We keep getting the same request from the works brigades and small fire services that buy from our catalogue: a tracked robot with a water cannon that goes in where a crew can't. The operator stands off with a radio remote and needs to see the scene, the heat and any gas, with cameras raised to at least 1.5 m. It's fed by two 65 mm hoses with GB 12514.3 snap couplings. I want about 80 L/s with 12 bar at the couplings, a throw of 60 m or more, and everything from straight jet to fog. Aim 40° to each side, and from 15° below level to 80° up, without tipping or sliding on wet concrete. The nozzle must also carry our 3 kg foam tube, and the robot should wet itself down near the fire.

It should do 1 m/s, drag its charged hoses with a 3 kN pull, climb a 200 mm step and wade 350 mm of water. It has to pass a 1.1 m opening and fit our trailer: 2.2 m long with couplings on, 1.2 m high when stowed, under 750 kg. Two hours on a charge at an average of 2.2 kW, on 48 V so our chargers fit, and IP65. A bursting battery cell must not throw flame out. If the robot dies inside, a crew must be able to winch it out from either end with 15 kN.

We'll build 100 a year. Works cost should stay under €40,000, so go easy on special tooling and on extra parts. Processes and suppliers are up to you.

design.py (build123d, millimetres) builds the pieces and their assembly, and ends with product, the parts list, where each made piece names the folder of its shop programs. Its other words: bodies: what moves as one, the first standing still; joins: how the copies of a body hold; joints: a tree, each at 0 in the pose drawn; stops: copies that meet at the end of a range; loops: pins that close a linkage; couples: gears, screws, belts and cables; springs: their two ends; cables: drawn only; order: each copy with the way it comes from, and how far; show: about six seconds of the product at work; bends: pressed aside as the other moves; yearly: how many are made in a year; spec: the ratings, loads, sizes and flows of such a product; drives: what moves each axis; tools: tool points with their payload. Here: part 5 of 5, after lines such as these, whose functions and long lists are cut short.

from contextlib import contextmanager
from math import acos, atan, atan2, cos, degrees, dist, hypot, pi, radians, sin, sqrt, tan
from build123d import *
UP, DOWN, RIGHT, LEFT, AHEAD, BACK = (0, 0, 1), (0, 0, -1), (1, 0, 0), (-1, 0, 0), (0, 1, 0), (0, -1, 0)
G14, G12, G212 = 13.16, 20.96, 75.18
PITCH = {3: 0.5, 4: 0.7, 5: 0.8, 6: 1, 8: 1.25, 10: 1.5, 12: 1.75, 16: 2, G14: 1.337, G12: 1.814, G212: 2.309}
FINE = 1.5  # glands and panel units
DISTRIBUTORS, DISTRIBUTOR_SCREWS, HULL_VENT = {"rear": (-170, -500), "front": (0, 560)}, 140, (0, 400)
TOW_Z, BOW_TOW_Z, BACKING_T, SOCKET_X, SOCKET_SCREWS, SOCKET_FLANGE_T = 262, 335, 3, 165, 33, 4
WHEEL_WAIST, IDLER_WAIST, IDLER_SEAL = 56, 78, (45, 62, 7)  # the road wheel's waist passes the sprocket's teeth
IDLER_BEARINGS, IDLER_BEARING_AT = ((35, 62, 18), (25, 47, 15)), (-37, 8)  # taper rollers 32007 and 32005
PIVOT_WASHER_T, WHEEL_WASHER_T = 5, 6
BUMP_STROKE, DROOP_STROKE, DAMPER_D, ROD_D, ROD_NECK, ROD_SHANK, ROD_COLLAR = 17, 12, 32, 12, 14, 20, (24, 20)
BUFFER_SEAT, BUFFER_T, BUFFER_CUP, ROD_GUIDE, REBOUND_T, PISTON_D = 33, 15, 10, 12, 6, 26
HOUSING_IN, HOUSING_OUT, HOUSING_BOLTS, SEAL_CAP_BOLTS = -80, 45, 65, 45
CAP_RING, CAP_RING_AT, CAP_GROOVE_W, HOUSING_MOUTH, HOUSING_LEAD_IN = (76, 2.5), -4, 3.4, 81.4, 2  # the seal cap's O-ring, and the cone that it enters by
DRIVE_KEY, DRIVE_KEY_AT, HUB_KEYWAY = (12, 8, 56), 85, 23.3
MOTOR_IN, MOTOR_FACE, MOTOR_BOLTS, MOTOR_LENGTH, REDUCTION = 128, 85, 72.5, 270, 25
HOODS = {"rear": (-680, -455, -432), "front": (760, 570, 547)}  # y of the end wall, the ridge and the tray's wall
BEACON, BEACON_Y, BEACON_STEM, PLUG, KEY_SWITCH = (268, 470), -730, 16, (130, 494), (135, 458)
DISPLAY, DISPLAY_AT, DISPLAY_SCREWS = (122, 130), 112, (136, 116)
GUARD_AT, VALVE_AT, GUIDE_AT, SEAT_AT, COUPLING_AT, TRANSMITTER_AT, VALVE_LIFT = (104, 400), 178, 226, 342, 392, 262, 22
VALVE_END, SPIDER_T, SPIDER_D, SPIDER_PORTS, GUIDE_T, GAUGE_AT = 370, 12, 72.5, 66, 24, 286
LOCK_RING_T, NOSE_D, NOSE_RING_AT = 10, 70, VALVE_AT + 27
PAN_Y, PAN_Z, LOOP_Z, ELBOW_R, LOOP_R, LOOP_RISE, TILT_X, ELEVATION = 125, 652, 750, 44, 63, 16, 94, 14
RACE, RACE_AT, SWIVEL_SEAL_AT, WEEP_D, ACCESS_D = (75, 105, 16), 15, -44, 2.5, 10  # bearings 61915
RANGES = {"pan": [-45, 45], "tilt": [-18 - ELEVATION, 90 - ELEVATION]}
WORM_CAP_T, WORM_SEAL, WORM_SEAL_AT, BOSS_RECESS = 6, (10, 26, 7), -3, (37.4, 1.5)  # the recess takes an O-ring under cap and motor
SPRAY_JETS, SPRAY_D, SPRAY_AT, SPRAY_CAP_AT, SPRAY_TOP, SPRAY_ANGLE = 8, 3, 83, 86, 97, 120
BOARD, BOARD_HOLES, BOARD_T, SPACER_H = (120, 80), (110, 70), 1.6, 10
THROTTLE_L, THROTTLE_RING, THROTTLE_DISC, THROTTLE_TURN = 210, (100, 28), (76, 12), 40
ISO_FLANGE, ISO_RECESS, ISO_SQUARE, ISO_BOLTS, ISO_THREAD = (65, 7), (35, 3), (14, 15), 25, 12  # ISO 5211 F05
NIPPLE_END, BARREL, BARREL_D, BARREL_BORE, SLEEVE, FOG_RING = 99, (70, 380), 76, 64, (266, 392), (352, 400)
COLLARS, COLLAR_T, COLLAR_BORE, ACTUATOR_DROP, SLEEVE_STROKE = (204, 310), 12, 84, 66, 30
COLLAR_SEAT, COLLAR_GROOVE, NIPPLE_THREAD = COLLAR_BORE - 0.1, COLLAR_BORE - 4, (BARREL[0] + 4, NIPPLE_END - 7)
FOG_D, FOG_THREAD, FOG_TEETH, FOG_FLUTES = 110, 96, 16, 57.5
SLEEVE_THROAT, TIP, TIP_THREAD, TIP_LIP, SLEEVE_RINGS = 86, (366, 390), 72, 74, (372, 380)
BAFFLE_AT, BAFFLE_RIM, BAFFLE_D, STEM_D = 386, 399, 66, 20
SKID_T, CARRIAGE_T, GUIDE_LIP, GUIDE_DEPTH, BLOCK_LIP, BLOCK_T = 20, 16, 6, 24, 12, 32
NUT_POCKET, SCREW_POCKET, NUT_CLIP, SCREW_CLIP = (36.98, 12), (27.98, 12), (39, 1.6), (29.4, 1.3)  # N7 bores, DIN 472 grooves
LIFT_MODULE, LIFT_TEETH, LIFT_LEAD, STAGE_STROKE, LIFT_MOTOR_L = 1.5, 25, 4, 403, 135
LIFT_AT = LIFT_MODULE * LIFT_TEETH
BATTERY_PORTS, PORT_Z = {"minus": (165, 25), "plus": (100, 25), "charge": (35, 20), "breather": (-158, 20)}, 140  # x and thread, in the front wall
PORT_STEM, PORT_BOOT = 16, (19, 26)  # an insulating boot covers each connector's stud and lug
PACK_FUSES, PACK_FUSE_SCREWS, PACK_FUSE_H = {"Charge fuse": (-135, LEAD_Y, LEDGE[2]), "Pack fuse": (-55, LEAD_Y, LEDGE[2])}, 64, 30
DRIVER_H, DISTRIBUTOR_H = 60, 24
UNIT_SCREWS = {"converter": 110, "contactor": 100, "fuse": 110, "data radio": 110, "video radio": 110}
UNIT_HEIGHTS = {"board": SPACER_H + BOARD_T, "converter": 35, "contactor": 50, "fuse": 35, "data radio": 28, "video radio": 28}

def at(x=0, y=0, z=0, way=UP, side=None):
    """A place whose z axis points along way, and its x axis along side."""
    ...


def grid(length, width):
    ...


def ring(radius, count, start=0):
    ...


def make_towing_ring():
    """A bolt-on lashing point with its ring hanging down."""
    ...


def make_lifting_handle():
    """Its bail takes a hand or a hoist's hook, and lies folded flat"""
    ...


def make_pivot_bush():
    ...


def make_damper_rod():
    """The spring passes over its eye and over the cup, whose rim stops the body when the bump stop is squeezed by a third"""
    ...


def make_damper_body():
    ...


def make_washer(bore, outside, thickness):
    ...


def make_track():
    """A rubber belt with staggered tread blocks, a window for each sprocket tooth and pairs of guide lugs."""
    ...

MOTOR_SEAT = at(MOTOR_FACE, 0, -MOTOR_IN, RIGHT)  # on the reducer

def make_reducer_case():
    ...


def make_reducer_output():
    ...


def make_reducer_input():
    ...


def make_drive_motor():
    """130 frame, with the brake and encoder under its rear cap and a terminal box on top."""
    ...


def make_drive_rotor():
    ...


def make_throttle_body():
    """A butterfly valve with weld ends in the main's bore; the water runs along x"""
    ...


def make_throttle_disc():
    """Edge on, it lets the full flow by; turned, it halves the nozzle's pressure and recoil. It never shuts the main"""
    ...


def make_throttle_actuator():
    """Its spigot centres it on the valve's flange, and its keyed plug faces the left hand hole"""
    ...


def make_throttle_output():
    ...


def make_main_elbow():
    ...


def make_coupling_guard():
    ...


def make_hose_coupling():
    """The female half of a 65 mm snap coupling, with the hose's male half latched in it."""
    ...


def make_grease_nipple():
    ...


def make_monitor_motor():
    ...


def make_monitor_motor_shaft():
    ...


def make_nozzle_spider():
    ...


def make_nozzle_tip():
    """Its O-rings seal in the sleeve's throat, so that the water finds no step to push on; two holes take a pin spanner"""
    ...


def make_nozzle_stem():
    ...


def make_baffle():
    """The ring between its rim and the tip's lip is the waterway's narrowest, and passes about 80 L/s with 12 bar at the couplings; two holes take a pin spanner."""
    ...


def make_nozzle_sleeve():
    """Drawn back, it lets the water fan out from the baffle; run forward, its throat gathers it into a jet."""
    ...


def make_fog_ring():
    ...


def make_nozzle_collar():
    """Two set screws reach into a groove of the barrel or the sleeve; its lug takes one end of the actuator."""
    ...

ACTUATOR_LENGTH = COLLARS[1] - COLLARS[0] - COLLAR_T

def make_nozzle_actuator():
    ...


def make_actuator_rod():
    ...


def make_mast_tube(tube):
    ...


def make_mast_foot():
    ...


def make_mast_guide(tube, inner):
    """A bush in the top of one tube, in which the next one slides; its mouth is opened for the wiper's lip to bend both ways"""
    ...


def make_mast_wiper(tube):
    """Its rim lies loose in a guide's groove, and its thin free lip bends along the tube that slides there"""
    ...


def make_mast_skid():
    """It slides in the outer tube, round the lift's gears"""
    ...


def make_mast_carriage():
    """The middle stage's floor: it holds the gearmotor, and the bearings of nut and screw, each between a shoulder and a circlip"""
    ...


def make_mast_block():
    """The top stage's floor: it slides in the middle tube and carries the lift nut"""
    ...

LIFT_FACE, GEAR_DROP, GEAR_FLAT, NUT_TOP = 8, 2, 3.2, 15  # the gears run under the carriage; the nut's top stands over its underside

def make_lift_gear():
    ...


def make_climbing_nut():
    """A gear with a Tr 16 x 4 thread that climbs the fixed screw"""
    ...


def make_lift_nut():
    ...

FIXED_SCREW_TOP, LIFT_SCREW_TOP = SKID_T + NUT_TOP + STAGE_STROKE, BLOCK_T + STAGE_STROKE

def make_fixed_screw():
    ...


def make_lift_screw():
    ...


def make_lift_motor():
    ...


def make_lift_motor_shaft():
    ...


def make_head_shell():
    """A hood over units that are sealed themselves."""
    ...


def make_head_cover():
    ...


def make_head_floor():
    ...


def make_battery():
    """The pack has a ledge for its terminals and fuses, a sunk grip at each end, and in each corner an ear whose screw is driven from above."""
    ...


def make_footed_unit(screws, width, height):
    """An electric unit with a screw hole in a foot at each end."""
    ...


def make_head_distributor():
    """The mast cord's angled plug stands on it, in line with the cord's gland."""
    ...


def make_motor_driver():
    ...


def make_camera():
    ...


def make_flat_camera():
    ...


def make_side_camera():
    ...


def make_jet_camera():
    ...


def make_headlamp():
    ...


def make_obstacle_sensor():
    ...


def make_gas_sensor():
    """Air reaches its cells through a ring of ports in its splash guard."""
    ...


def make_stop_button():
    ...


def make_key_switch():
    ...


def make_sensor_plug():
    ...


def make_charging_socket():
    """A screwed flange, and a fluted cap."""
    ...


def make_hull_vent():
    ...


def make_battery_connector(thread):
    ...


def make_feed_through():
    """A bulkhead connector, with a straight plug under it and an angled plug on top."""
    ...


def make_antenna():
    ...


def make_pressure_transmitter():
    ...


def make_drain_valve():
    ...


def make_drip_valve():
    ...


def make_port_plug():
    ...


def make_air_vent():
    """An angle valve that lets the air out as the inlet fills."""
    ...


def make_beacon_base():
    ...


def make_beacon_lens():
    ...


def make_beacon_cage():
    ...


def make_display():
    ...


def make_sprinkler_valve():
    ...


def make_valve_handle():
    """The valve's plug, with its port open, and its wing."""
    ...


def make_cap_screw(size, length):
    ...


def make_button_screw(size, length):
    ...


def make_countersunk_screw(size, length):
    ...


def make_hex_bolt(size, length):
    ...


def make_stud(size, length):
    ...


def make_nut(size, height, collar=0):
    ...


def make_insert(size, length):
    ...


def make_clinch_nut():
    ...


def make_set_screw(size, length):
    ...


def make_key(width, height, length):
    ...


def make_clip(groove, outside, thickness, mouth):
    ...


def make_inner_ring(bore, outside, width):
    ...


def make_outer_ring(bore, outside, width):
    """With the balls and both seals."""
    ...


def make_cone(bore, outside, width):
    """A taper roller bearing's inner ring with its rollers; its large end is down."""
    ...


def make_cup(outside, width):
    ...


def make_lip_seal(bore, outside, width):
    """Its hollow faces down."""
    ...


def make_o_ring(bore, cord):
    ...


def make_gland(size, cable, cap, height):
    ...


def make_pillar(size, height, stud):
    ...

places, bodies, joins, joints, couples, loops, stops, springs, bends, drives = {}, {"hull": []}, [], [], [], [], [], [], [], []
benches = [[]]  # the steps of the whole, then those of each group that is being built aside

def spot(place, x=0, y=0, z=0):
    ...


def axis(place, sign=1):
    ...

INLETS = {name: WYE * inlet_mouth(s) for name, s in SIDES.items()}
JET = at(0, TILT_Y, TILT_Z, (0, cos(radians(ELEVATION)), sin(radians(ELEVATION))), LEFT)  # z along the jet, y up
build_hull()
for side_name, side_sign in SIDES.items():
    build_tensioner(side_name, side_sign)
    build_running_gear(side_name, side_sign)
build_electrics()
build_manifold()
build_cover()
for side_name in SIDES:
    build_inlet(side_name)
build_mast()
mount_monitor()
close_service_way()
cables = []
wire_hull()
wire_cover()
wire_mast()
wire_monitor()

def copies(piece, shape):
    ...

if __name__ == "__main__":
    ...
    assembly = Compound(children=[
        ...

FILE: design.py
        *copies("Nozzle tip", make_nozzle_tip()),  # Nozzle tip
        *copies("Nozzle spider", make_nozzle_spider()),  # Nozzle spider
        *copies("Nozzle stem", make_nozzle_stem()),  # Nozzle stem
        *copies("Baffle", make_baffle()),  # Baffle
        *copies("Nozzle sleeve", make_nozzle_sleeve()),  # Nozzle sleeve
        *copies("Fog ring", make_fog_ring()),  # Fog ring
        *copies("Barrel collar", make_nozzle_collar()),  # Barrel collar
        *copies("Sleeve collar", make_nozzle_collar()),  # Sleeve collar
        *copies("Mast foot", make_mast_foot()),  # Mast foot
        *copies("Outer mast tube", make_mast_tube("outer")),  # Outer mast tube
        *copies("Middle mast tube", make_mast_tube("middle")),  # Middle mast tube
        *copies("Inner mast tube", make_mast_tube("inner")),  # Inner mast tube
        *copies("Outer mast guide", make_mast_guide("outer", "middle")),  # Outer mast guide
        *copies("Middle mast guide", make_mast_guide("middle", "inner")),  # Middle mast guide
        *copies("Outer mast wiper", make_mast_wiper("middle")),  # Outer mast wiper
        *copies("Middle mast wiper", make_mast_wiper("inner")),  # Middle mast wiper
        *copies("Mast skid", make_mast_skid()),  # Mast skid
        *copies("Mast carriage", make_mast_carriage()),  # Mast carriage
        *copies("Mast block", make_mast_block()),  # Mast block
        *copies("Lift gear", make_lift_gear()),  # Lift gear
        *copies("Climbing nut", make_climbing_nut()),  # Climbing nut
        *copies("Head floor", make_head_floor()),  # Head floor
        *copies("Head shell", make_head_shell()),  # Head shell
        *copies("Head cover", make_head_cover()),  # Head cover
        *copies("Track", make_track()),  # Track
        *copies("Drive motor", make_drive_motor()),  # Drive motor
        *copies("Drive rotor", make_drive_rotor()),  # Drive rotor
        *copies("Reducer case", make_reducer_case()),  # Reducer case
        *copies("Reducer input", make_reducer_input()),  # Reducer input
        *copies("Reducer output", make_reducer_output()),  # Reducer output
        *copies("Motor driver", make_motor_driver()),  # Motor driver
        *copies("Damper body", make_damper_body()),  # Damper body
        *copies("Damper rod", make_damper_rod()),  # Damper rod
        *copies("Bump stop", make_washer(ROD_D, 22, BUFFER_T)),  # Bump stop
        *copies("Rebound buffer", make_washer(ROD_D, 22, REBOUND_T)),  # Rebound buffer
        *copies("Monitor motor", make_monitor_motor()),  # Monitor motor
        *copies("Monitor motor shaft", make_monitor_motor_shaft()),  # Monitor motor shaft
        *copies("Nozzle actuator", make_nozzle_actuator()),  # Nozzle actuator
        *copies("Actuator rod", make_actuator_rod()),  # Actuator rod
        *copies("Lift motor", make_lift_motor()),  # Lift motor
        *copies("Lift motor shaft", make_lift_motor_shaft()),  # Lift motor shaft
        *copies("Fixed screw", make_fixed_screw()),  # Fixed screw
        *copies("Lift screw", make_lift_screw()),  # Lift screw
        *copies("Lift nut", make_lift_nut()),  # Lift nut
        *copies("Battery", make_battery()),  # Battery
        *copies("Voltage converter", make_footed_unit(UNIT_SCREWS["converter"], 70, UNIT_HEIGHTS["converter"])),  # Voltage converter
        *copies("Contactor", make_footed_unit(UNIT_SCREWS["contactor"], 56, UNIT_HEIGHTS["contactor"])),  # Contactor
        *copies("Fuse block", make_footed_unit(UNIT_SCREWS["fuse"], 84, UNIT_HEIGHTS["fuse"])),  # Fuse block
        *copies("Data radio", make_footed_unit(UNIT_SCREWS["data radio"], 64, UNIT_HEIGHTS["data radio"])),  # Data radio
        *copies("Video radio", make_footed_unit(UNIT_SCREWS["video radio"], 70, UNIT_HEIGHTS["video radio"])),  # Video radio
        *copies("Distributor", make_footed_unit(DISTRIBUTOR_SCREWS, 44, DISTRIBUTOR_H)),  # Distributor
        *copies("Head distributor", make_head_distributor()),  # Head distributor
        *copies("Charge fuse", make_footed_unit(PACK_FUSE_SCREWS, 28, PACK_FUSE_H)),  # Charge fuse
        *copies("Pack fuse", make_footed_unit(PACK_FUSE_SCREWS, 28, PACK_FUSE_H)),  # Pack fuse
        *copies("Beacon base", make_beacon_base()),  # Beacon base
        *copies("Beacon lens", make_beacon_lens()),  # Beacon lens
        *copies("Beacon cage", make_beacon_cage()),  # Beacon cage
        *copies("Antenna", make_antenna()),  # Antenna
        *copies("Display", make_display()),  # Display
        *copies("Head camera", make_camera()),  # Head camera
        *copies("Thermal camera", make_camera()),  # Thermal camera
        *copies("Bow camera", make_flat_camera()),  # Bow camera
        *copies("Side camera", make_side_camera()),  # Side camera
        *copies("Jet camera", make_jet_camera()),  # Jet camera
        *copies("Headlamp", make_headlamp()),  # Headlamp
        *copies("Obstacle sensor", make_obstacle_sensor()),  # Obstacle sensor
        *copies("Gas sensor", make_gas_sensor()),  # Gas sensor
        *copies("Stop button", make_stop_button()),  # Stop button
        *copies("Key switch", make_key_switch()),  # Key switch
        *copies("Sensor plug", make_sensor_plug()),  # Sensor plug
        *copies("Charging socket", make_charging_socket()),  # Charging socket
        *copies("Pressure transmitter", make_pressure_transmitter()),  # Pressure transmitter
        *copies("Drain valve", make_drain_valve()),  # Drain valve
        *copies("Drip valve", make_drip_valve()),  # Drip valve
        *copies("Air vent", make_air_vent()),  # Air vent
        *copies("Port plug", make_port_plug()),  # Port plug
        *copies("Sprinkler valve", make_sprinkler_valve()),  # Sprinkler valve
        *copies("Sprinkler valve handle", make_valve_handle()),  # Sprinkler valve handle
        *copies("Hose coupling", make_hose_coupling()),  # Hose coupling
        *copies("Coupling guard", make_coupling_guard()),  # Coupling guard
        *copies("Main elbow", make_main_elbow()),  # Main elbow
        *copies("Throttle body", make_throttle_body()),  # Throttle body
        *copies("Throttle disc", make_throttle_disc()),  # Throttle disc
        *copies("Throttle actuator", make_throttle_actuator()),  # Throttle actuator
        *copies("Throttle output", make_throttle_output()),  # Throttle output
        *copies("Hull vent", make_hull_vent()),  # Hull vent
        *copies("Box breather", make_hull_vent()),  # Box breather
        *copies("Battery connector", make_battery_connector(BATTERY_PORTS["plus"][1])),  # Battery connector
        *copies("Charging connector", make_battery_connector(BATTERY_PORTS["charge"][1])),  # Charging connector
        *copies("Harness connector", make_feed_through()),  # Harness connector
        *copies("Mast connector", make_feed_through()),  # Mast connector
        *copies("Aerial connector", make_feed_through()),  # Aerial connector
        *copies("Towing ring", make_towing_ring()),  # Towing ring
        *copies("Lifting handle", make_lifting_handle()),  # Lifting handle
        *copies("Grease nipple", make_grease_nipple()),  # Grease nipple
        *copies("Pivot bush", make_pivot_bush()),  # Pivot bush
        *copies("Inboard bearing inner ring", make_inner_ring(25, 47, 12)),  # Inboard bearing inner ring
        *copies("Inboard bearing outer ring", make_outer_ring(25, 47, 12)),  # Inboard bearing outer ring
        *copies("Wheel bearing inner ring", make_inner_ring(20, 47, 14)),  # Wheel bearing inner ring
        *copies("Wheel bearing outer ring", make_outer_ring(20, 47, 14)),  # Wheel bearing outer ring
        *copies("Roller bearing inner ring", make_inner_ring(15, 32, 9)),  # Roller bearing inner ring
        *copies("Roller bearing outer ring", make_outer_ring(15, 32, 9)),  # Roller bearing outer ring
        *copies("Worm bearing inner ring", make_inner_ring(12, 32, 10)),  # Worm bearing inner ring
        *copies("Worm bearing outer ring", make_outer_ring(12, 32, 10)),  # Worm bearing outer ring
        *copies("Nut bearing inner ring", make_inner_ring(25, 37, 7)),  # Nut bearing inner ring
        *copies("Nut bearing outer ring", make_outer_ring(25, 37, 7)),  # Nut bearing outer ring
        *copies("Screw bearing inner ring", make_inner_ring(12, 28, 8)),  # Screw bearing inner ring
        *copies("Screw bearing outer ring", make_outer_ring(12, 28, 8)),  # Screw bearing outer ring
        *copies("Sprocket bearing inner ring", make_inner_ring(40, 80, 18)),  # Sprocket bearing inner ring
        *copies("Sprocket bearing outer ring", make_outer_ring(40, 80, 18)),  # Sprocket bearing outer ring
        *copies("Drive bearing inner ring", make_inner_ring(50, 80, 16)),  # Drive bearing inner ring
        *copies("Drive bearing outer ring", make_outer_ring(50, 80, 16)),  # Drive bearing outer ring
        *copies("Swivel bearing inner ring", make_inner_ring(*RACE)),  # Swivel bearing inner ring
        *copies("Swivel bearing outer ring", make_outer_ring(*RACE)),  # Swivel bearing outer ring
        *copies("Large idler bearing inner ring", make_cone(*IDLER_BEARINGS[0])),  # Large idler bearing inner ring
        *copies("Large idler bearing outer ring", make_cup(*IDLER_BEARINGS[0][1:])),  # Large idler bearing outer ring
        *copies("Small idler bearing inner ring", make_cone(*IDLER_BEARINGS[1])),  # Small idler bearing inner ring
        *copies("Small idler bearing outer ring", make_cup(*IDLER_BEARINGS[1][1:])),  # Small idler bearing outer ring
        *copies("Shaft seal", make_lip_seal(50, 65, 8)),  # Shaft seal
        *copies("Worm seal", make_lip_seal(WORM_SEAL[0] - 0.6, *WORM_SEAL[1:])),  # Worm seal
        *copies("Idler seal", make_lip_seal(*IDLER_SEAL)),  # Idler seal
        *copies("Swivel seal", make_lip_seal(73.8, 85, 6)),  # Swivel seal
        *copies("Seat O-ring", make_o_ring(81, 3)),  # Seat O-ring
        *copies("Adapter O-ring", make_o_ring(66, 2.5)),  # Adapter O-ring
        *copies("Swivel O-ring", make_o_ring(77, 3)),  # Swivel O-ring
        *copies("Sleeve O-ring", make_o_ring(81, 3)),  # Sleeve O-ring
        *copies("Shaft O-ring", make_o_ring(39, 2)),  # Shaft O-ring
        *copies("Cap O-ring", make_o_ring(*CAP_RING)),  # Cap O-ring
        *copies("Worm O-ring", make_o_ring(32, 2)),  # Worm O-ring
        *copies("Pivot O-ring", make_o_ring(42, 2.5)),  # Pivot O-ring
        *copies("Sprocket key", make_key(*DRIVE_KEY)),  # Sprocket key
        *copies("Swivel key", make_key(8, 5, 25)),  # Swivel key
        *copies("Circlip 75", make_clip(72, 83, 2.5, 8)),  # Circlip 75
        *copies("Circlip 25", make_clip(23.9, 30, 1.2, 4)),  # Circlip 25
        *copies("Circlip 12", make_clip(11.5, 15.5, 1, 2)),  # Circlip 12
        *copies("Bore circlip 37", make_clip(31.8, NUT_CLIP[0], 1.5, 8)),  # Bore circlip 37
        *copies("Bore circlip 28", make_clip(23.6, SCREW_CLIP[0], 1.2, 6)),  # Bore circlip 28
        *copies("E-clip 12", make_clip(12, 23, 1.3, 10.4)),  # E-clip 12
        *copies("Backing washer", make_washer(17, 50, BACKING_T)),  # Backing washer
        *copies("Pivot washer", make_washer(17.5, 56, PIVOT_WASHER_T)),  # Pivot washer
        *copies("Stop washer", make_washer(6.6, 22, 2)),  # Stop washer
        *copies("Washer M10", make_washer(10.5, 25, 4)),  # Washer M10
        *copies("Washer M12", make_washer(13, 30, WHEEL_WASHER_T)),  # Washer M12
        *copies("Lock nut M10", make_nut(10, 8.4, 3)),  # Lock nut M10
        *copies("Lock nut M12", make_nut(12, 10.8, 3.6)),  # Lock nut M12
        *copies("Lock nut M16", make_nut(16, 14.8, 4.8)),  # Lock nut M16

        *copies("Insert M4", make_insert(4, 5)),  # Insert M4
        *copies("Clinch nut M5", make_clinch_nut()),  # Clinch nut M5
        *copies("Nut M12", make_nut(12, 10.8)),  # Nut M12
        *copies("Nut M16", make_nut(16, 14.8)),  # Nut M16
        *copies("Panel nut M16", make_nut(16, 8)),  # Panel nut M16
        *copies("Panel nut M20", make_nut(20, 5)),  # Panel nut M20
        *copies("Panel nut M25", make_nut(25, 5)),  # Panel nut M25
        *copies("Gland M12", make_gland(12, 6.5, 16.8, 22)),  # Gland M12
        *copies("Gland M16", make_gland(16, 9.5, 21.2, 25)),  # Gland M16
        *copies("Gland M20", make_gland(20, 12, 24.8, 22)),  # Gland M20
        *copies("Board spacer", make_pillar(3, SPACER_H, 5)),  # Board spacer
        *copies("Cap screw M3x6", make_cap_screw(3, 6)),  # Cap screw M3x6
        *copies("Cap screw M4x10", make_cap_screw(4, 10)),  # Cap screw M4x10
        *copies("Cap screw M4x12", make_cap_screw(4, 12)),  # Cap screw M4x12
        *copies("Cap screw M4x16", make_cap_screw(4, 16)),  # Cap screw M4x16
        *copies("Cap screw M5x10", make_cap_screw(5, 10)),  # Cap screw M5x10
        *copies("Cap screw M5x16", make_cap_screw(5, 16)),  # Cap screw M5x16
        *copies("Cap screw M5x20", make_cap_screw(5, 20)),  # Cap screw M5x20
        *copies("Cap screw M6x12", make_cap_screw(6, 12)),  # Cap screw M6x12
        *copies("Cap screw M6x16", make_cap_screw(6, 16)),  # Cap screw M6x16
        *copies("Cap screw M6x25", make_cap_screw(6, 25)),  # Cap screw M6x25
        *copies("Cap screw M8x20", make_cap_screw(8, 20)),  # Cap screw M8x20
        *copies("Cap screw M8x25", make_cap_screw(8, 25)),  # Cap screw M8x25
        *copies("Cap screw M8x90", make_cap_screw(8, 90)),  # Cap screw M8x90
        *copies("Cap screw M10x20", make_cap_screw(10, 20)),  # Cap screw M10x20
        *copies("Cap screw M10x25", make_cap_screw(10, 25)),  # Cap screw M10x25
        *copies("Stud M16x60", make_stud(16, 60)),  # Stud M16x60
        *copies("Button screw M4x8", make_button_screw(4, 8)),  # Button screw M4x8
        *copies("Button screw M4x10", make_button_screw(4, 10)),  # Button screw M4x10
        *copies("Button screw M5x8", make_button_screw(5, 8)),  # Button screw M5x8
        *copies("Button screw M6x10", make_button_screw(6, 10)),  # Button screw M6x10
        *copies("Button screw M8x16", make_button_screw(8, 16)),  # Button screw M8x16
        *copies("Countersunk screw M4x8", make_countersunk_screw(4, 8)),  # Countersunk screw M4x8
        *copies("Countersunk screw M4x10", make_countersunk_screw(4, 10)),  # Countersunk screw M4x10
        *copies("Countersunk screw M8x25", make_countersunk_screw(8, 25)),  # Countersunk screw M8x25
        *copies("Bolt M5x16", make_hex_bolt(5, 16)),  # Bolt M5x16
        *copies("Bolt M5x30", make_hex_bolt(5, 30)),  # Bolt M5x30
        *copies("Bolt M8x12", make_hex_bolt(8, 12)),  # Bolt M8x12
        *copies("Bolt M10x40", make_hex_bolt(10, 40)),  # Bolt M10x40
        *copies("Bolt M12x35", make_hex_bolt(12, 35)),  # Bolt M12x35
        *copies("Jack screw", make_hex_bolt(12, 50)),  # Jack screw
        *copies("Set screw M4x6", make_set_screw(4, 6)),  # Set screw M4x6
        *copies("Set screw M5x8", make_set_screw(5, 8)),  # Set screw M5x8
        *copies("Set screw M4x10", make_set_screw(4, 10)),  # Set screw M4x10
    ])

# ---------------------------------------------------------------- the product

STEEL, STRONG_STEEL, SHEET, STAINLESS = "mild steel S235", "structural steel S355", "steel DC01", "stainless steel 304"
ALUMINIUM, ACETAL, EPDM = "aluminium 6061-T6", "acetal (POM)", "rubber EPDM"
BLACK, GREY, WHITE, ORANGE, RED_ORANGE = "#1c1d20 paint", "#3c3d42 paint", "#f0f1f3 paint", "#e2601a paint", "#e8481c paint"
ANODISED, GOLD, BRIGHT, ZINC, RUBBER = "#18191c anodised aluminium", "#d6a545 anodised aluminium", "stainless steel", "zinc steel", "black rubber"
DRIVE_MOTOR = "brushless motor 48 V 3 kW, 9.5 N m at 3000 rpm, 130 frame, with encoder and spring brake 16 N m"
REDUCER = "right-angle planetary reducer 25:1, size 120, 330 N m rated and 590 N m peak, shaft 32, with clamp hub"
MONITOR_MOTOR = "geared DC motor 24 V 60 W, 30:1, 4 N m at 100 rpm, suppressed, with absolute multi-turn encoder 0 to 10 V, IP67"
LIFT_MOTOR = "geared DC motor 24 V 60 W, 14:1, 2 N m at 225 rpm, suppressed, with absolute multi-turn encoder 0 to 10 V, IP67"
ACTUATOR = "screw actuator 24 V 15 W, 500 N, stroke 30, with end switches and potentiometer, IP67"
DAMPER = "coil-over damper, 177 between its eyes, stroke 29, with bump stop and rebound buffer, for a slotted spring seat"
BEACON_LAMP = "caged LED beacon with sounder, 24 V 5 W, IP66"
PLUG_VALVE = "plug valve G 1/2, 25 bar"
BUTTERFLY_VALVE = "throttling butterfly valve DN80, 25 bar, with butt-weld ends schedule 40 and top flange ISO 5211 F05"
VALVE_ACTUATOR = "quarter-turn worm actuator 24 V 40 W, 50 N m at 2.5 rpm, ISO 5211 F05, suppressed, with absolute encoder, CAN and capacitor fail-safe, IP67"


def made(folder, material, finish, **more):
    return {"folder": folder, "material": material, "finish": finish, **more}


def bought(name, grams, material, finish, **more):
    return {"bought": name, "grams": grams, "material": material, "finish": finish, **more}


def male(diameter, start, end, pitch=None, place=Location()):
    return {"male": True, "d": diameter, "pitch": pitch or PITCH[diameter], "from": spot(place, z=start), "to": spot(place, z=end)}


def female(*sizes, **more):
    return male(*sizes, **more) | {"male": False}


product = {
    "name": "Tracked firefighting water cannon robot",
    "yearly": 100,
    "pieces": {
        "Belly": made("belly", STEEL, BLACK),
        "Hull side": made("hull_side", STEEL, BLACK),
        "Bulkhead": made("bulkhead", STEEL, BLACK),
        "Deck": made("deck", STEEL, BLACK),
        "Floor rail": made("floor_rail", STEEL, BLACK),
        "Battery rail": made("battery_rail", STEEL, BLACK),
        "Hatch frame": made("hatch_frame", STEEL, BLACK),
        "Stern doubler": made("stern_doubler", STEEL, BLACK),
        "Bow beam": made("bow_beam", STEEL, BLACK),
        "Cover lug": made("cover_lug", STEEL, BLACK),
        "Pivot pin": made("pivot_pin", STRONG_STEEL, BLACK),
        "Upper strut pin": made("upper_strut_pin", STRONG_STEEL, BLACK),
        "Roller axle": made("roller_axle", STRONG_STEEL, BLACK),
        "Plate post": made("plate_post", STEEL, BLACK),
        "Jack lug": made("jack_lug", STEEL, BLACK),
        "Tensioner pad": made("tensioner_pad", STRONG_STEEL, BLACK),
        "Rear lid": made("rear_lid", STEEL, BLACK),
        "Front lid": made("front_lid", STEEL, BLACK),
        "Belly hatch": made("belly_hatch", STEEL, BLACK),
        "Lid hatch": made("lid_hatch", STEEL, BLACK),
        "Hatch gasket": made("hatch_gasket", EPDM, RUBBER),
        "Rear lid gasket": made("rear_lid_gasket", EPDM, RUBBER),
        "Front lid gasket": made("front_lid_gasket", EPDM, RUBBER),
        "Belly gasket": made("belly_gasket", EPDM, RUBBER),
        "Swing arm": made("swing_arm", STRONG_STEEL, BLACK),
        "Arm hub": made("arm_hub", STRONG_STEEL, BLACK),
        "Pivot sleeve": made("pivot_sleeve", STAINLESS, BRIGHT),
        "Wheel axle": made("wheel_axle", STRONG_STEEL, BLACK),
        "Lower strut pin": made("lower_strut_pin", STRONG_STEEL, BLACK),
        "Suspension spring": made("suspension_spring", "spring steel", BLACK),
        "Heavy spring": made("heavy_spring", "spring steel", BLACK),
        "Spring seat": made("spring_seat", "steel C45", ZINC),
        "Road wheel": made("road_wheel", STEEL, BLACK),
        "Idler wheel": made("idler_wheel", STEEL, BLACK),
        "Tyre": made("tyre", "rubber CR", RUBBER),
        "Wheel cap": made("wheel_cap", ALUMINIUM, GREY),
        "Top roller": made("top_roller", ALUMINIUM, ANODISED),
        "Roller cap": made("roller_cap", ALUMINIUM, GREY),
        "Idler slider": made("idler_slider", "wear steel 450 HB", BLACK),
        "Idler axle": made("idler_axle", "alloy steel 42CrMo4", BLACK),
        "Side plate": made("side_plate", "aluminium 5052-H32", WHITE),
        "Drive housing": made("drive_housing", STEEL, BLACK),
        "Bearing spacer": made("bearing_spacer", ALUMINIUM, "aluminium"),
        "Seal cap": made("seal_cap", ALUMINIUM, ANODISED),
        "Sprocket shaft": made("sprocket_shaft", "alloy steel 42CrMo4", "blackened steel"),
        "Seal sleeve": made("seal_sleeve", STAINLESS, BRIGHT),
        "Sprocket hub": made("sprocket_hub", "steel C45", BLACK),
        "Sprocket": made("sprocket", "wear steel 450 HB", BLACK),
        "End washer": made("end_washer", "steel C45", ZINC),
        "Tray floor": made("tray_floor", SHEET, ORANGE),
        "Tray hatch": made("tray_hatch", SHEET, ORANGE),
        "Bonnet floor": made("bonnet_floor", SHEET, ORANGE),
        "Cover flank": made("cover_flank", SHEET, ORANGE),
        "Rear hood": made("rear_hood", SHEET, ORANGE),
        "Front hood": made("front_hood", SHEET, ORANGE),
        "Right rim": made("right_rim", SHEET, ORANGE),
        "Left rim": made("left_rim", SHEET, ORANGE),
        "Antenna boss": made("antenna_boss", STEEL, ORANGE),
        "Deck nameplate": made("deck_nameplate", "aluminium 5052-H32", WHITE),
        "Rim nameplate": made("rim_nameplate", "aluminium 5052-H32", "aluminium"),
        "Socket nameplate": made("socket_nameplate", "aluminium 5052-H32", "aluminium"),
        "Control box plate": made("control_box_plate", STEEL, ZINC),
        "Control box hood": made("control_box_hood", SHEET, GREY),
        "Box hatch": made("box_hatch", SHEET, GREY),
        "Battery box plate": made("battery_box_plate", STEEL, GREY),
        "Battery box side": made("battery_box_side", STRONG_STEEL, GREY),
        "Battery box back": made("battery_box_back", STRONG_STEEL, GREY),
        "Battery box front": made("battery_box_front", STRONG_STEEL, GREY),
        "Battery box flange": made("battery_box_flange", STRONG_STEEL, GREY),
        "Battery box lid": made("battery_box_lid", STEEL, GREY),
        "Battery pad": made("battery_pad", "foam", RUBBER),
        "Controller board": made("controller_board", "FR4", "green plastic"),
        "Monitor board": made("monitor_board", "FR4", "green plastic"),
        "Wye": made("wye", STAINLESS, BRIGHT),
        "Main pipe": made("main_pipe", STAINLESS, BRIGHT),
        "Riser flange": made("riser_flange", STAINLESS, BRIGHT),
        "Pipe foot": made("pipe_foot", STAINLESS, BRIGHT),
        "Pedestal": made("pedestal", STEEL, BLACK),
        "Flange gasket": made("flange_gasket", EPDM, RUBBER),
        "Inlet socket": made("inlet_socket", STAINLESS, BRIGHT, threads=[female(G212, 36, 19)]),
        "Inlet adapter": made("inlet_adapter", ALUMINIUM, GOLD, threads=[male(G212, 38, 16), male(G212, VALVE_AT - LOCK_RING_T - 4, VALVE_AT + 15)]),
        "Lock ring": made("lock_ring", ALUMINIUM, ANODISED, threads=[female(G212, 0, -LOCK_RING_T)]),
        "Valve body": made("valve_body", ALUMINIUM, ANODISED, threads=[female(G212, VALVE_AT, VALVE_AT + 16), female(85, VALVE_END - 8, SEAT_AT + 3, 2)]),
        "Valve seat": made("valve_seat", ALUMINIUM, ANODISED, threads=[male(85, VALVE_END - 4, SEAT_AT, 2), male(G212, COUPLING_AT + 4, COUPLING_AT + 22)]),
        "Poppet": made("poppet", ACETAL, "white plastic"),
        "Poppet guide": made("poppet_guide", STAINLESS, BRIGHT),
        "Valve spring": made("valve_spring", STAINLESS, BRIGHT),
        "Inlet gasket": made("inlet_gasket", EPDM, RUBBER),
        "Monitor base": made("monitor_base", STAINLESS, RED_ORANGE),
        "Swivel flange": made("swivel_flange", STAINLESS, RED_ORANGE),
        "Swivel cover": made("swivel_cover", ALUMINIUM, RED_ORANGE),
        "Worm case": made("worm_case", ALUMINIUM, RED_ORANGE),
        "Worm cap": made("worm_cap", ALUMINIUM, RED_ORANGE),
        "Pan spindle": made("pan_spindle", STAINLESS, RED_ORANGE),
        "Stop finger": made("stop_finger", STAINLESS, RED_ORANGE),
        "Stop block": made("stop_block", ALUMINIUM, RED_ORANGE),
        "Tilt spindle": made("tilt_spindle", STAINLESS, RED_ORANGE),
        "Worm": made("worm", "alloy steel 42CrMo4", "nickel steel"),
        "Hand knob": made("hand_knob", ALUMINIUM, "aluminium"),
        "Riser elbow": made("riser_elbow", STAINLESS, RED_ORANGE),
        "Monitor loop": made("monitor_loop", STAINLESS, RED_ORANGE),
        "Outlet elbow": made("outlet_elbow", STAINLESS, RED_ORANGE),
        "Outlet nipple": made("outlet_nipple", STAINLESS, RED_ORANGE, threads=[male(G212, *NIPPLE_THREAD)]),
        "Camera bracket": made("camera_bracket", STAINLESS, RED_ORANGE),
        "Box bracket": made("box_bracket", STAINLESS, BLACK),
        "Junction box": made("junction_box", ALUMINIUM, ANODISED),
        "Junction gasket": made("junction_gasket", "foam", RUBBER),
        "Junction lid": made("junction_lid", ALUMINIUM, ANODISED),
        "Sprinkler pipe": made("sprinkler_pipe", STAINLESS, BRIGHT, threads=[male(G12, -4, -14), female(G12, 56, 40)]),
        "Sprinkler head": made("sprinkler_head", ALUMINIUM, ANODISED, threads=[male(G12, -4, -14), male(20, SPRAY_CAP_AT + 2.5, SPRAY_TOP, FINE)]),
        "Sprinkler cap": made("sprinkler_cap", ALUMINIUM, ANODISED, threads=[female(20, SPRAY_TOP, SPRAY_CAP_AT, FINE)]),
        "Barrel": made("barrel", ALUMINIUM, ANODISED, threads=[female(G212, BARREL[0], NIPPLE_THREAD[1]), male(TIP_THREAD, TIP[0] + 2.5, BARREL[1], FINE)]),
        "Nozzle tip": made("nozzle_tip", ALUMINIUM, ANODISED, threads=[female(TIP_THREAD, TIP[0], BARREL[1] - 3.5, FINE)]),
        "Nozzle spider": made("nozzle_spider", STAINLESS, BRIGHT),
        "Nozzle stem": made("nozzle_stem", STAINLESS, BRIGHT, threads=[male(10, BAFFLE_AT + 4, BAFFLE_AT + 20), male(10, NIPPLE_END + 11, NIPPLE_END - 12)]),
        "Baffle": made("baffle", STAINLESS, BRIGHT, threads=[female(10, BAFFLE_AT, BAFFLE_AT + 20)]),
        "Nozzle sleeve": made("nozzle_sleeve", ALUMINIUM, ANODISED, threads=[male(FOG_THREAD, FOG_RING[0] + 5, SLEEVE[1], 2)]),
        "Fog ring": made("fog_ring", ALUMINIUM, ANODISED, threads=[female(FOG_THREAD, FOG_RING[0], SLEEVE[1] - 5, 2)]),
        "Barrel collar": made("nozzle_collar", ALUMINIUM, ANODISED),
        "Sleeve collar": made("nozzle_collar", ALUMINIUM, "aluminium"),
        "Mast foot": made("mast_foot", ALUMINIUM, BLACK),
        "Outer mast tube": made("outer_mast_tube", "aluminium 6063-T6", BLACK),
        "Middle mast tube": made("middle_mast_tube", "aluminium 6063-T6", ANODISED),
        "Inner mast tube": made("inner_mast_tube", "aluminium 6063-T6", ANODISED),
        "Outer mast guide": made("outer_mast_guide", ACETAL, "black plastic"),
        "Middle mast guide": made("middle_mast_guide", ACETAL, "black plastic"),
        "Outer mast wiper": made("outer_mast_wiper", EPDM, RUBBER),
        "Middle mast wiper": made("middle_mast_wiper", EPDM, RUBBER),
        "Mast skid": made("mast_skid", ACETAL, "black plastic"),
        "Mast carriage": made("mast_carriage", ALUMINIUM, "aluminium"),
        "Mast block": made("mast_block", ACETAL, "black plastic", threads=[female(24, BLOCK_T, 0, FINE, Pos(0, LIFT_AT))]),
        "Lift gear": made("lift_gear", STAINLESS, BRIGHT),
        "Climbing nut": made("climbing_nut", "phosphor bronze", "bronze", threads=[female(16, NUT_TOP, -GEAR_DROP - LIFT_FACE, LIFT_LEAD)]),
        "Head floor": made("head_floor", ALUMINIUM, ANODISED),
        "Head shell": made("head_shell", "aluminium A356", BLACK),
        "Head cover": made("head_cover", "aluminium 5052-H32", BLACK),
        "Track": bought("rubber track belt 150 x 60 x 57 links, flame-retardant, with steel cords and cores", 26000, "rubber CR", RUBBER),
        "Drive motor": bought(DRIVE_MOTOR, 15750, STEEL, BLACK),
        "Drive rotor": bought(DRIVE_MOTOR, 750, STEEL, "steel"),
        "Reducer case": bought(REDUCER, 13900, STEEL, GREY, threads=[*[female(8, 0, -12, place=Pos(*p)) for p in ring(HOUSING_BOLTS, 4, 45)], *[female(10, 0, -22, place=MOTOR_SEAT * Pos(*p)) for p in ring(MOTOR_BOLTS, 4, 45)]]),
        "Reducer input": bought(REDUCER, 240, STEEL, "steel"),
        "Reducer output": bought(REDUCER, 1330, STEEL, "steel"),
        "Motor driver": bought("brushless motor driver 48 V 160 A peak, with CAN, encoder input and brake output", 1600, ALUMINIUM, "aluminium"),
        "Damper body": bought(DAMPER, 380, STEEL, BLACK),
        "Damper rod": bought(DAMPER, 190, STEEL, "steel"),
        "Bump stop": bought(DAMPER, 5, "rubber NBR", RUBBER),
        "Rebound buffer": bought(DAMPER, 2, "rubber NBR", RUBBER),
        "Worm wheel": bought("throated worm wheel CuSn12, module 2, 52 teeth, for a single-start worm of 24, bored 75 with keyway", 780, "phosphor bronze", "bronze"),
        "Monitor motor": bought(MONITOR_MOTOR, 1250, ALUMINIUM, BLACK),
        "Monitor motor shaft": bought(MONITOR_MOTOR, 30, STEEL, "steel"),
        "Nozzle actuator": bought(ACTUATOR, 480, ALUMINIUM, BLACK, threads=[female(6, 0, 14)]),
        "Actuator rod": bought(ACTUATOR, 70, STAINLESS, BRIGHT, threads=[female(6, ACTUATOR_LENGTH, ACTUATOR_LENGTH - 14)]),
        "Lift motor": bought(LIFT_MOTOR, 780, STEEL, BLACK, threads=[female(4, 0, 8, place=Pos(*p)) for p in ring(17, 2)]),
        "Lift motor shaft": bought(LIFT_MOTOR, 30, STEEL, "steel"),
        "Fixed screw": bought("lead screw Tr 16 x 4, ends tapped M6", 530, STAINLESS, BRIGHT, threads=[male(16, 0, FIXED_SCREW_TOP, LIFT_LEAD), female(6, 0, 16), female(6, FIXED_SCREW_TOP, FIXED_SCREW_TOP - 14)]),
        "Lift screw": bought("lead screw Tr 16 x 4 left hand, with a grooved journal and a flat", 550, STAINLESS, BRIGHT, threads=[male(16, 0, LIFT_SCREW_TOP, LIFT_LEAD), female(6, LIFT_SCREW_TOP, LIFT_SCREW_TOP - 14)]),
        "Lift nut": bought("bronze nut Tr 16 x 4 left hand, M24 x 1.5 outside", 70, "phosphor bronze", "bronze", threads=[female(16, 0, -28, LIFT_LEAD), male(24, 0, -28, FINE)]),
        "Battery": bought("lithium battery pack 48 V 100 Ah, 300 A peak, in a steel case, with protection and thermistors", 34000, STEEL, "blue paint",
                          threads=[female(4, 0, -10, place=Pos(*fuse) * Pos(*p)) for fuse in PACK_FUSES.values() for p in ring(PACK_FUSE_SCREWS / 2, 2)]),
        "Charge fuse": bought("fuse holder 58 V 30 A with an ideal diode that blocks current toward the socket", 80, "PBT-GF30", "black plastic"),
        "Pack fuse": bought("covered bolt-down fuse holder 58 V 350 A", 110, "PBT-GF30", "black plastic"),
        "Voltage converter": bought("DC converter 48 V to 24 V 20 A, with remote on and off", 550, ALUMINIUM, "aluminium"),
        "Contactor": bought("hermetically sealed contactor 48 V 400 A with precharge relay, coil 24 V", 500, "PBT-GF30", "black plastic"),
        "Fuse block": bought("fuse block 58 V, 300 A and 15 A, with return bus bar", 400, "PBT-GF30", "black plastic"),
        "Data radio": bought("data radio 433 MHz 24 V 5 W", 250, ALUMINIUM, "aluminium"),
        "Video radio": bought("video radio 1.4 GHz 24 V 15 W with an eight-way camera switch on CAN", 320, ALUMINIUM, "aluminium"),
        "Distributor": bought("sealed distributor with eight M12 sockets, 24 V", 220, "PBT-GF30", "black plastic"),
        "Head distributor": bought("sealed distributor with a hybrid M23 plug and six screened M12 sockets, 24 V, 4 A a pole", 280, "PBT-GF30", "black plastic"),
        "Beacon base": bought(BEACON_LAMP, 800, STAINLESS, BRIGHT, threads=[male(16, 0, BEACON_STEM, FINE, at(0, HOODS["rear"][0] - BEACON_Y, 0, AHEAD))]),
        "Beacon lens": bought(BEACON_LAMP, 90, "PC", "#d0202c plastic"),
        "Beacon cage": bought(BEACON_LAMP, 20, STAINLESS, BRIGHT),
        "Antenna": bought("whip antenna 370 long, M12 foot", 120, "PA6", "black plastic", threads=[male(12, 0, -14)]),
        "Display": bought("status display 24 V 3 W, sealed", 330, "PC", "#cfdcec plastic", threads=[female(4, 0, -8, place=Pos(*p)) for p in grid(*DISPLAY_SCREWS)]),
        "Head camera": bought("infrared camera 1080p 24 V 4 W, IP67", 190, STAINLESS, GREY, threads=[male(25, 0, -16, FINE)]),
        "Thermal camera": bought("thermal camera 24 V 3 W, IP67", 200, STAINLESS, GREY, threads=[male(25, 0, -16, FINE)]),
        "Bow camera": bought("flush camera 1080p 24 V 3 W, IP67", 100, STAINLESS, BLACK, threads=[male(25, 0, -16, FINE)]),
        "Side camera": bought("dome camera 1080p 24 V 3 W, IP67", 220, STAINLESS, BLACK, threads=[male(25, 0, -14, FINE)]),
        "Jet camera": bought("bullet camera 1080p 24 V 3 W, IP68", 180, STAINLESS, BRIGHT, threads=[male(16, 0, -14, FINE)]),
        "Headlamp": bought("LED lamp 24 V 15 W, IP67", 170, ALUMINIUM, "chrome", threads=[male(25, 0, -16, FINE)]),
        "Obstacle sensor": bought("ultrasonic sensor 3 m, 24 V", 70, STAINLESS, BLACK, threads=[male(25, 0, -30, FINE)]),
        "Gas sensor": bought("multi-gas sensor with temperature and humidity, 24 V, CAN", 350, STAINLESS, BRIGHT, threads=[male(25, 0, -15, FINE)]),
        "Stop button": bought("emergency stop button 24 V 6 A, latching, IP67", 70, "PA6", "red plastic", threads=[male(25, 0, -30, FINE)]),
        "Key switch": bought("main key switch 60 V 10 A, IP67", 45, STAINLESS, BRIGHT, threads=[male(16, 0, -24, FINE)]),
        "Sensor plug": bought("keyed 4-pole socket with its plug, IP67", 90, STAINLESS, BRIGHT, threads=[male(16, 0, -14, FINE)]),
        "Charging socket": bought("charging socket 60 V 30 A with screw cap, IP67", 260, ALUMINIUM, "#77777a paint", threads=[male(25, 0, -16, FINE)]),
        "Pressure transmitter": bought("pressure transmitter 25 bar G 1/4, 24 V", 70, STAINLESS, BRIGHT, threads=[male(G14, 0, -11)]),
        "Drain valve": bought("automatic drip valve G 1/4, shuts at 0.5 bar", 60, STAINLESS, BRIGHT, threads=[male(G14, 0, -8)]),
        "Drip valve": bought("flat automatic drip valve G 1/4, shuts at 0.5 bar", 18, STAINLESS, BLACK, threads=[male(G14, 0, -5)]),
        "Air vent": bought("automatic air vent G 1/4, 25 bar", 130, STAINLESS, BRIGHT, threads=[male(G14, 0, -10)]),
        "Port plug": bought("socket plug DIN 906 G 1/4", 9, STAINLESS, BLACK, threads=[male(G14, 0, -10)]),
        "Sprinkler valve": bought(PLUG_VALVE, 330, STAINLESS, BRIGHT, threads=[male(G12, 0, -13), female(G12, 66, 51)]),
        "Sprinkler valve handle": bought(PLUG_VALVE, 70, STAINLESS, BRIGHT),
        "Hose coupling": bought("fire hose snap coupling 65 mm (GB 12514.3), pair, with 2.5 inch pipe thread", 1100, ALUMINIUM, GOLD, threads=[female(G212, 0, 22)]),
        "Coupling guard": bought("rubber guard ring of a 65 mm snap coupling", 65, EPDM, "#34447e rubber"),
        "Main elbow": bought("butt-weld elbow DN80 schedule 40, short radius", 1360, STAINLESS, BRIGHT),
        "Throttle body": bought(BUTTERFLY_VALVE, 3100, STAINLESS, BRIGHT),
        "Throttle disc": bought(BUTTERFLY_VALVE, 600, STAINLESS, BRIGHT),
        "Throttle actuator": bought(VALVE_ACTUATOR, 1900, ALUMINIUM, GREY, threads=[female(6, 0, ISO_THREAD, place=Pos(*p)) for p in ring(ISO_BOLTS, 4, 45)]),
        "Throttle output": bought(VALVE_ACTUATOR, 90, STAINLESS, BRIGHT),
        "Hull vent": bought("membrane vent with pressure relief M20 x 1.5, IP68", 40, STAINLESS, BRIGHT, threads=[male(20, 0, -8, FINE)]),
        "Box breather": bought("sintered flame-arresting breather M20 x 1.5", 70, STAINLESS, BRIGHT, threads=[male(20, 0, -8, FINE)]),
        "Battery connector": bought("keyed, touch-proof panel connector 60 V 350 A with its angled plug", 130, "PBT-GF30", "orange plastic", threads=[male(25, 0, -PORT_STEM, FINE)]),
        "Charging connector": bought("keyed, touch-proof 2-pole panel connector 60 V 30 A with its angled plug", 70, "PBT-GF30", "black plastic", threads=[male(20, 0, -PORT_STEM, FINE)]),
        "Harness connector": bought("keyed 12-pole bulkhead connector M20 x 1.5, 5 A a pole, with both plugs, IP68", 90, STAINLESS, BRIGHT, threads=[male(20, 0, -8, FINE)]),
        "Mast connector": bought("keyed hybrid bulkhead connector M20 x 1.5, three coaxial contacts and eight poles of 7 A, with both plugs, IP68", 120, STAINLESS, BRIGHT, threads=[male(20, 0, -8, FINE)]),
        "Aerial connector": bought("coaxial bulkhead connector M20 x 1.5, with both plugs, IP68", 90, STAINLESS, BRIGHT, threads=[male(20, 0, -8, FINE)]),
        "Towing ring": bought("bolt-on towing ring M16, 20 kN", 350, STEEL, BLACK, threads=[male(16, 0, -30)]),
        "Lifting handle": bought("folding lifting handle, 150 kg", 260, STEEL, ZINC),
        "Grease nipple": bought("grease nipple DIN 71412 A M6", 3, STAINLESS, BRIGHT, threads=[male(6, 0, -5.5)]),
        "Pivot bush": bought("flanged sintered bronze bush 30 x 34 x 16", 28, "sintered bronze", "bronze"),
        "Inboard bearing inner ring": bought("ball bearing 6005-2RS, 25 x 47 x 12", 28, "bearing steel 100Cr6", "steel"),
        "Inboard bearing outer ring": bought("ball bearing 6005-2RS, 25 x 47 x 12", 52, "bearing steel 100Cr6", "steel"),
        "Wheel bearing inner ring": bought("ball bearing 6204-2RS, 20 x 47 x 14", 36, "bearing steel 100Cr6", "steel"),
        "Wheel bearing outer ring": bought("ball bearing 6204-2RS, 20 x 47 x 14", 70, "bearing steel 100Cr6", "steel"),
        "Roller bearing inner ring": bought("ball bearing 6002-2RS, 15 x 32 x 9", 10, "bearing steel 100Cr6", "steel"),
        "Roller bearing outer ring": bought("ball bearing 6002-2RS, 15 x 32 x 9", 20, "bearing steel 100Cr6", "steel"),
        "Worm bearing inner ring": {"bought": "BEARING 6201"},
        "Worm bearing outer ring": {"bought": "BEARING 6201"},
        "Nut bearing inner ring": {"bought": "BEARING 6805"},
        "Nut bearing outer ring": {"bought": "BEARING 6805"},
        "Screw bearing inner ring": {"bought": "BEARING 6001"},
        "Screw bearing outer ring": {"bought": "BEARING 6001"},
        "Sprocket bearing inner ring": bought("ball bearing 6208-2RS, 40 x 80 x 18", 120, "bearing steel 100Cr6", "steel"),
        "Sprocket bearing outer ring": bought("ball bearing 6208-2RS, 40 x 80 x 18", 250, "bearing steel 100Cr6", "steel"),
        "Drive bearing inner ring": bought("ball bearing 6010-2RS, 50 x 80 x 16", 95, "bearing steel 100Cr6", "steel"),
        "Drive bearing outer ring": bought("ball bearing 6010-2RS, 50 x 80 x 16", 165, "bearing steel 100Cr6", "steel"),
        "Swivel bearing inner ring": bought("ball bearing 61915-2RS, 75 x 105 x 16", 135, "bearing steel 100Cr6", "steel"),
        "Swivel bearing outer ring": bought("ball bearing 61915-2RS, 75 x 105 x 16", 225, "bearing steel 100Cr6", "steel"),
        "Large idler bearing inner ring": bought("taper roller bearing 32007, 35 x 62 x 18", 150, "bearing steel 100Cr6", "steel"),
        "Large idler bearing outer ring": bought("taper roller bearing 32007, 35 x 62 x 18", 75, "bearing steel 100Cr6", "steel"),
        "Small idler bearing inner ring": bought("taper roller bearing 32005, 25 x 47 x 15", 75, "bearing steel 100Cr6", "steel"),
        "Small idler bearing outer ring": bought("taper roller bearing 32005, 25 x 47 x 15", 40, "bearing steel 100Cr6", "steel"),
        "Shaft seal": bought("double-lip shaft seal 50 x 65 x 8", 16, "rubber NBR", RUBBER),
        "Worm seal": bought("double-lip shaft seal 10 x 26 x 7", 5, "rubber NBR", RUBBER),
        "Idler seal": bought("double-lip shaft seal 45 x 62 x 7", 15, "rubber NBR", RUBBER),
        "Swivel seal": bought("PTFE-faced U-cup rotary seal 75 x 85 x 6", 8, EPDM, RUBBER),
        "Seat O-ring": {"bought": "ORING 81x3", "material": EPDM},
        "Adapter O-ring": {"bought": "ORING 66x2.5", "material": EPDM},
        "Swivel O-ring": {"bought": "ORING 77x3", "material": "rubber NBR"},
        "Sleeve O-ring": {"bought": "ORING 81x3", "material": EPDM},
        "Shaft O-ring": {"bought": "ORING 39x2", "material": "rubber NBR"},
        "Cap O-ring": {"bought": "ORING 76x2.5", "material": "rubber NBR"},
        "Worm O-ring": {"bought": "ORING 32x2", "material": "rubber NBR"},
        "Pivot O-ring": {"bought": "ORING 42x2.5", "material": "rubber NBR"},
        "Sprocket key": bought("parallel key DIN 6885 A 12 x 8 x 56", 40, "steel C45", "steel"),
        "Swivel key": bought("parallel key DIN 6885-3 A 8 x 5 x 25", 7, STAINLESS, BRIGHT),
        "Circlip 75": bought("circlip DIN 471 75 x 2.5", 24, "stainless spring steel 301", BRIGHT, flexible=True),
        "Circlip 25": bought("circlip DIN 471 25 x 1.2", 2, "spring steel", "blackened steel", flexible=True),
        "Circlip 12": bought("circlip DIN 471 12 x 1", 0.5, "stainless spring steel 301", BRIGHT, flexible=True),
        "Bore circlip 37": bought("circlip DIN 472 37 x 1.5", 4, "stainless spring steel 301", BRIGHT, flexible=True),
        "Bore circlip 28": bought("circlip DIN 472 28 x 1.2", 2, "stainless spring steel 301", BRIGHT, flexible=True),
        "E-clip 12": {"bought": "DIN6799 12"},
        "Backing washer": bought("washer ISO 7093 M16, 17 x 50 x 3", 41, STEEL, ZINC),
        "Pivot washer": bought("washer ISO 7094 M16, 17.5 x 56 x 5", 87, STEEL, ZINC),
        "Stop washer": bought("washer ISO 7094 M6, 6.6 x 22 x 2", 5, STAINLESS, BRIGHT),
        "Washer M10": bought("heavy washer DIN 7349 M10, 10.5 x 25 x 4", 13, STEEL, ZINC),
        "Washer M12": bought("heavy washer DIN 7349 M12, 13 x 30 x 6", 27, STEEL, ZINC),
        "Lock nut M10": {"bought": "ISO7040 M10", "material": STAINLESS, "finish": BRIGHT},
        "Lock nut M12": {"bought": "ISO7040 M12"},
        "Lock nut M16": {"bought": "ISO7040 M16"},
        "Insert M4": {"bought": "INSERT M4x5"},
        "Clinch nut M5": {"bought": "CLINCH M5"},
        "Nut M12": {"bought": "ISO4032 M12"},
        "Nut M16": {"bought": "ISO4032 M16, thread lock", "material": STAINLESS, "finish": BRIGHT},
        "Panel nut M16": {"bought": "ISO4035 M16x1.5"},
        "Panel nut M20": bought("lock nut M20 x 1.5", 11, STAINLESS, BRIGHT, threads=[female(20, 0, 5, FINE)]),
        "Panel nut M25": bought("lock nut M25 x 1.5", 15, STAINLESS, BRIGHT, threads=[female(25, 0, 5, FINE)]),
        "Gland M12": {"bought": "GLAND M12"},
        "Gland M16": {"bought": "GLAND M16"},
        "Gland M20": bought("cable gland M20 x 1.5, IP68", 45, STAINLESS, BRIGHT, threads=[male(20, 0, -8, FINE)]),
        "Board spacer": bought("hexagon spacer M3 x 10, male and female", 2, STAINLESS, BRIGHT, threads=[male(3, 0, -5), female(3, SPACER_H, SPACER_H - 7)]),
        "Cap screw M3x6": {"bought": "ISO4762 M3x6, thread lock", "material": STAINLESS, "finish": BRIGHT},
        "Cap screw M4x10": {"bought": "ISO4762 M4x10, thread lock", "material": STAINLESS, "finish": BRIGHT},
        "Cap screw M4x12": {"bought": "ISO4762 M4x12, thread lock", "material": STAINLESS, "finish": BRIGHT},
        "Cap screw M4x16": {"bought": "ISO4762 M4x16, thread lock", "material": STAINLESS, "finish": BRIGHT},
        "Cap screw M5x10": {"bought": "ISO4762 M5x10, thread lock", "material": STAINLESS, "finish": BRIGHT},
        "Cap screw M5x16": {"bought": "ISO4762 M5x16, thread lock", "material": STAINLESS, "finish": BRIGHT},
        "Cap screw M5x20": {"bought": "ISO4762 M5x20, thread lock", "material": STAINLESS, "finish": BRIGHT},
        "Cap screw M6x12": {"bought": "ISO4762 M6x12, thread lock", "material": STAINLESS, "finish": BRIGHT},
        "Cap screw M6x16": {"bought": "ISO4762 M6x16, thread lock", "material": STAINLESS, "finish": BRIGHT},
        "Cap screw M6x25": {"bought": "ISO4762 M6x25, thread lock", "material": STAINLESS, "finish": BRIGHT},
        "Cap screw M8x20": {"bought": "ISO4762 M8x20, thread lock", "finish": ZINC},
        "Cap screw M8x25": {"bought": "ISO4762 M8x25, thread lock", "finish": ZINC},
        "Cap screw M8x90": {"bought": "ISO4762 M8x90, thread lock", "finish": ZINC},
        "Cap screw M10x20": {"bought": "ISO4762 M10x20, thread lock", "finish": ZINC},
        "Cap screw M10x25": {"bought": "ISO4762 M10x25, thread lock", "finish": ZINC},
        "Stud M16x60": {"bought": "ROD M16x60, thread lock", "material": STAINLESS, "finish": BRIGHT},
        "Button screw M4x8": {"bought": "ISO7380 M4x8", "material": STAINLESS, "finish": BRIGHT},
        "Button screw M4x10": {"bought": "ISO7380 M4x10, thread lock", "material": STAINLESS, "finish": BRIGHT},
        "Button screw M5x8": {"bought": "ISO7380 M5x8, thread lock", "material": STAINLESS, "finish": BRIGHT},
        "Button screw M6x10": {"bought": "ISO7380 M6x10, thread lock", "material": STAINLESS, "finish": BRIGHT},
        "Button screw M8x16": {"bought": "ISO7380 M8x16, thread lock", "material": STAINLESS, "finish": BRIGHT},
        "Countersunk screw M4x8": {"bought": "ISO10642 M4x8, thread lock", "material": STAINLESS, "finish": BLACK},
        "Countersunk screw M4x10": {"bought": "ISO10642 M4x10, thread lock", "material": STAINLESS, "finish": BLACK},
        "Countersunk screw M8x25": {"bought": "ISO10642 M8x25, thread lock", "finish": ZINC},
        "Bolt M5x16": {"bought": "ISO4017 M5x16, thread lock", "material": STAINLESS, "finish": BRIGHT},
        "Bolt M5x30": {"bought": "ISO4017 M5x30, thread lock", "material": STAINLESS, "finish": BRIGHT},
        "Bolt M8x12": {"bought": "ISO4017 M8x12, thread lock", "material": STAINLESS, "finish": BRIGHT},
        "Bolt M10x40": {"bought": "ISO4017 M10x40, class 10.9, thread lock", "finish": ZINC},
        "Bolt M12x35": {"bought": "ISO4017 M12x35, thread lock", "finish": ZINC},
        "Jack screw": {"bought": "ISO4017 M12x50"},
        "Set screw M4x6": {"bought": "ISO4026 M4x6, thread lock", "material": STAINLESS, "finish": BRIGHT},
        "Set screw M5x8": {"bought": "ISO4026 M5x8, thread lock", "material": STAINLESS, "finish": BRIGHT},
        "Set screw M4x10": {"bought": "ISO4026 M4x10", "material": STAINLESS, "finish": BRIGHT},
    },
    "bodies": bodies,
    "joins": joins,
    "joints": joints,
    "couples": couples,
    "loops": loops,
    "stops": stops,
    "springs": springs,
    "bends": bends,
    "drives": drives,
    "tools": [{"on": "Fog ring-1", "at": spot(JET, z=FOG_RING[1]), "payload_kg": 3}],  # the plug-on foam tube
    # Rails: 48 V from the battery by the 350 A fuse on the pack, two 350 A connectors, 50 mm2, the 300 A fuse and the 400 A contactor,
    #   then 35 mm2 to each motor driver (70 A rated, 140 A peak); 24 V 20 A from the converter, behind the 15 A fuse, to the controller board,
    #   which has a resettable fuse in each feed that leaves the hull; from that, behind the board's 16 A stop relay, the 24 V drive rail for mast and monitor.
    # Charging: from the socket by the charging connector to the 30 A fuse and its diode in the battery box, so that the socket's pins are dead.
    # Drive motors: phases (10 mm2) and encoder with brake from their drivers, which take CAN and enable by the bus cables.
    # Rear harness and distributor: the key switch on the converter's remote input, so that it turns all off; the stop button in series with
    #   the coils of the contactor and the stop relay and with the drivers' enable, so that it cuts all seven drives and drops the tracks' brakes;
    #   beacons (low-side switch), display (CAN), and both pressure transmitters by their plugs (analogue inputs).
    # Front harness and distributor: headlamps (low-side switch), obstacle sensors (CAN), bow and side cameras (to the video radio).
    # Mast cord, a hybrid spiral cord from the mast connector to the head's distributor: a screened pair of 1 mm2 for the lift motor (the controller's
    #   H-bridge, 3.5 A peak, by a plug of its own; 0.3 ohm and 1 V with the motor's own cord), a pair of 0.5 mm2 for 24 V, a CAN pair for the
    #   gas sensor, a core for the lift's encoder, and three coaxial lines, each with its own return, for the cameras.
    # Monitor cable, 24 V 8 A and CAN to the monitor board: an H-bridge each for the pan motor, the tilt motor and the nozzle's
    #   actuator, with their position inputs, and the jet camera. Both radios hang on the controller board, each with its aerial's cable.
    # Throttle lead, a branch of the monitor cable: 24 V 1.7 A and CAN. The monitor board holds the tilt at 15 degrees up until the throttle's encoder reads turned;
    #   the throttle stays open only while that board reports the nozzle at 15 degrees up or higher, and its capacitor turns it when report or supply fails.
    # Each of the seven cameras has a video line of its own, across the board to the radio's switch. Every harness unplugs at the lid and the tray.
    "cables": cables,
    "order": benches[0],

    "show": [
        {"move": {"right sprocket": 360, "left sprocket": 360}, "seconds": 1.5},
        {"move": {"mast lift": STAGE_STROKE, "tilt": 30, "right check valve": VALVE_LIFT, "left check valve": VALVE_LIFT}, "seconds": 1.5},
        {"move": {"pan": 40, "nozzle sleeve": SLEEVE_STROKE}, "seconds": 1},
        {"move": {"pan": -40, "tilt": 55}, "seconds": 1.5},
        {"move": {"pan": 0, "tilt": 15 - ELEVATION, "nozzle sleeve": 0, "throttle": THROTTLE_TURN}, "seconds": 1},
        {"move": {"tilt": RANGES["tilt"][0]}, "seconds": 0.7},
    ],
    "spec": {
        "grams": 630000,
        "volts": 48, "watts": 2200, "run_hours": 2, "ip": 65, "use": "vehicle, outdoor, wet",
        # About 80 L/s at 12 bar at the couplings leave 7 bar at the nozzle and recoil with 3000 N; the load has a fifth more, for surges.
        # Below 15 degrees up, where too little holds the robot against it, the throttle halves it
        "loads": [{"on": "Barrel-1", "newtons": 3600, "way": axis(JET, -1)}, {"in": "Main pipe-1", "bar": 12}, {"in": "Monitor loop-1", "bar": 12}],
        # The way to the nozzle, with the sprinkler's valve turned shut
        "flows": [{"of": "water", "bar": 12, "in": spot(inlet, z=COUPLING_AT + 110), "out": spot(JET, 18, 0, BARREL[1] - 10),
                   "open": {f"{name} check valve": VALVE_LIFT, "sprinkler valve": 90}, "shut": {f"{name} check valve": 0}} for name, inlet in INLETS.items()],
    },
}
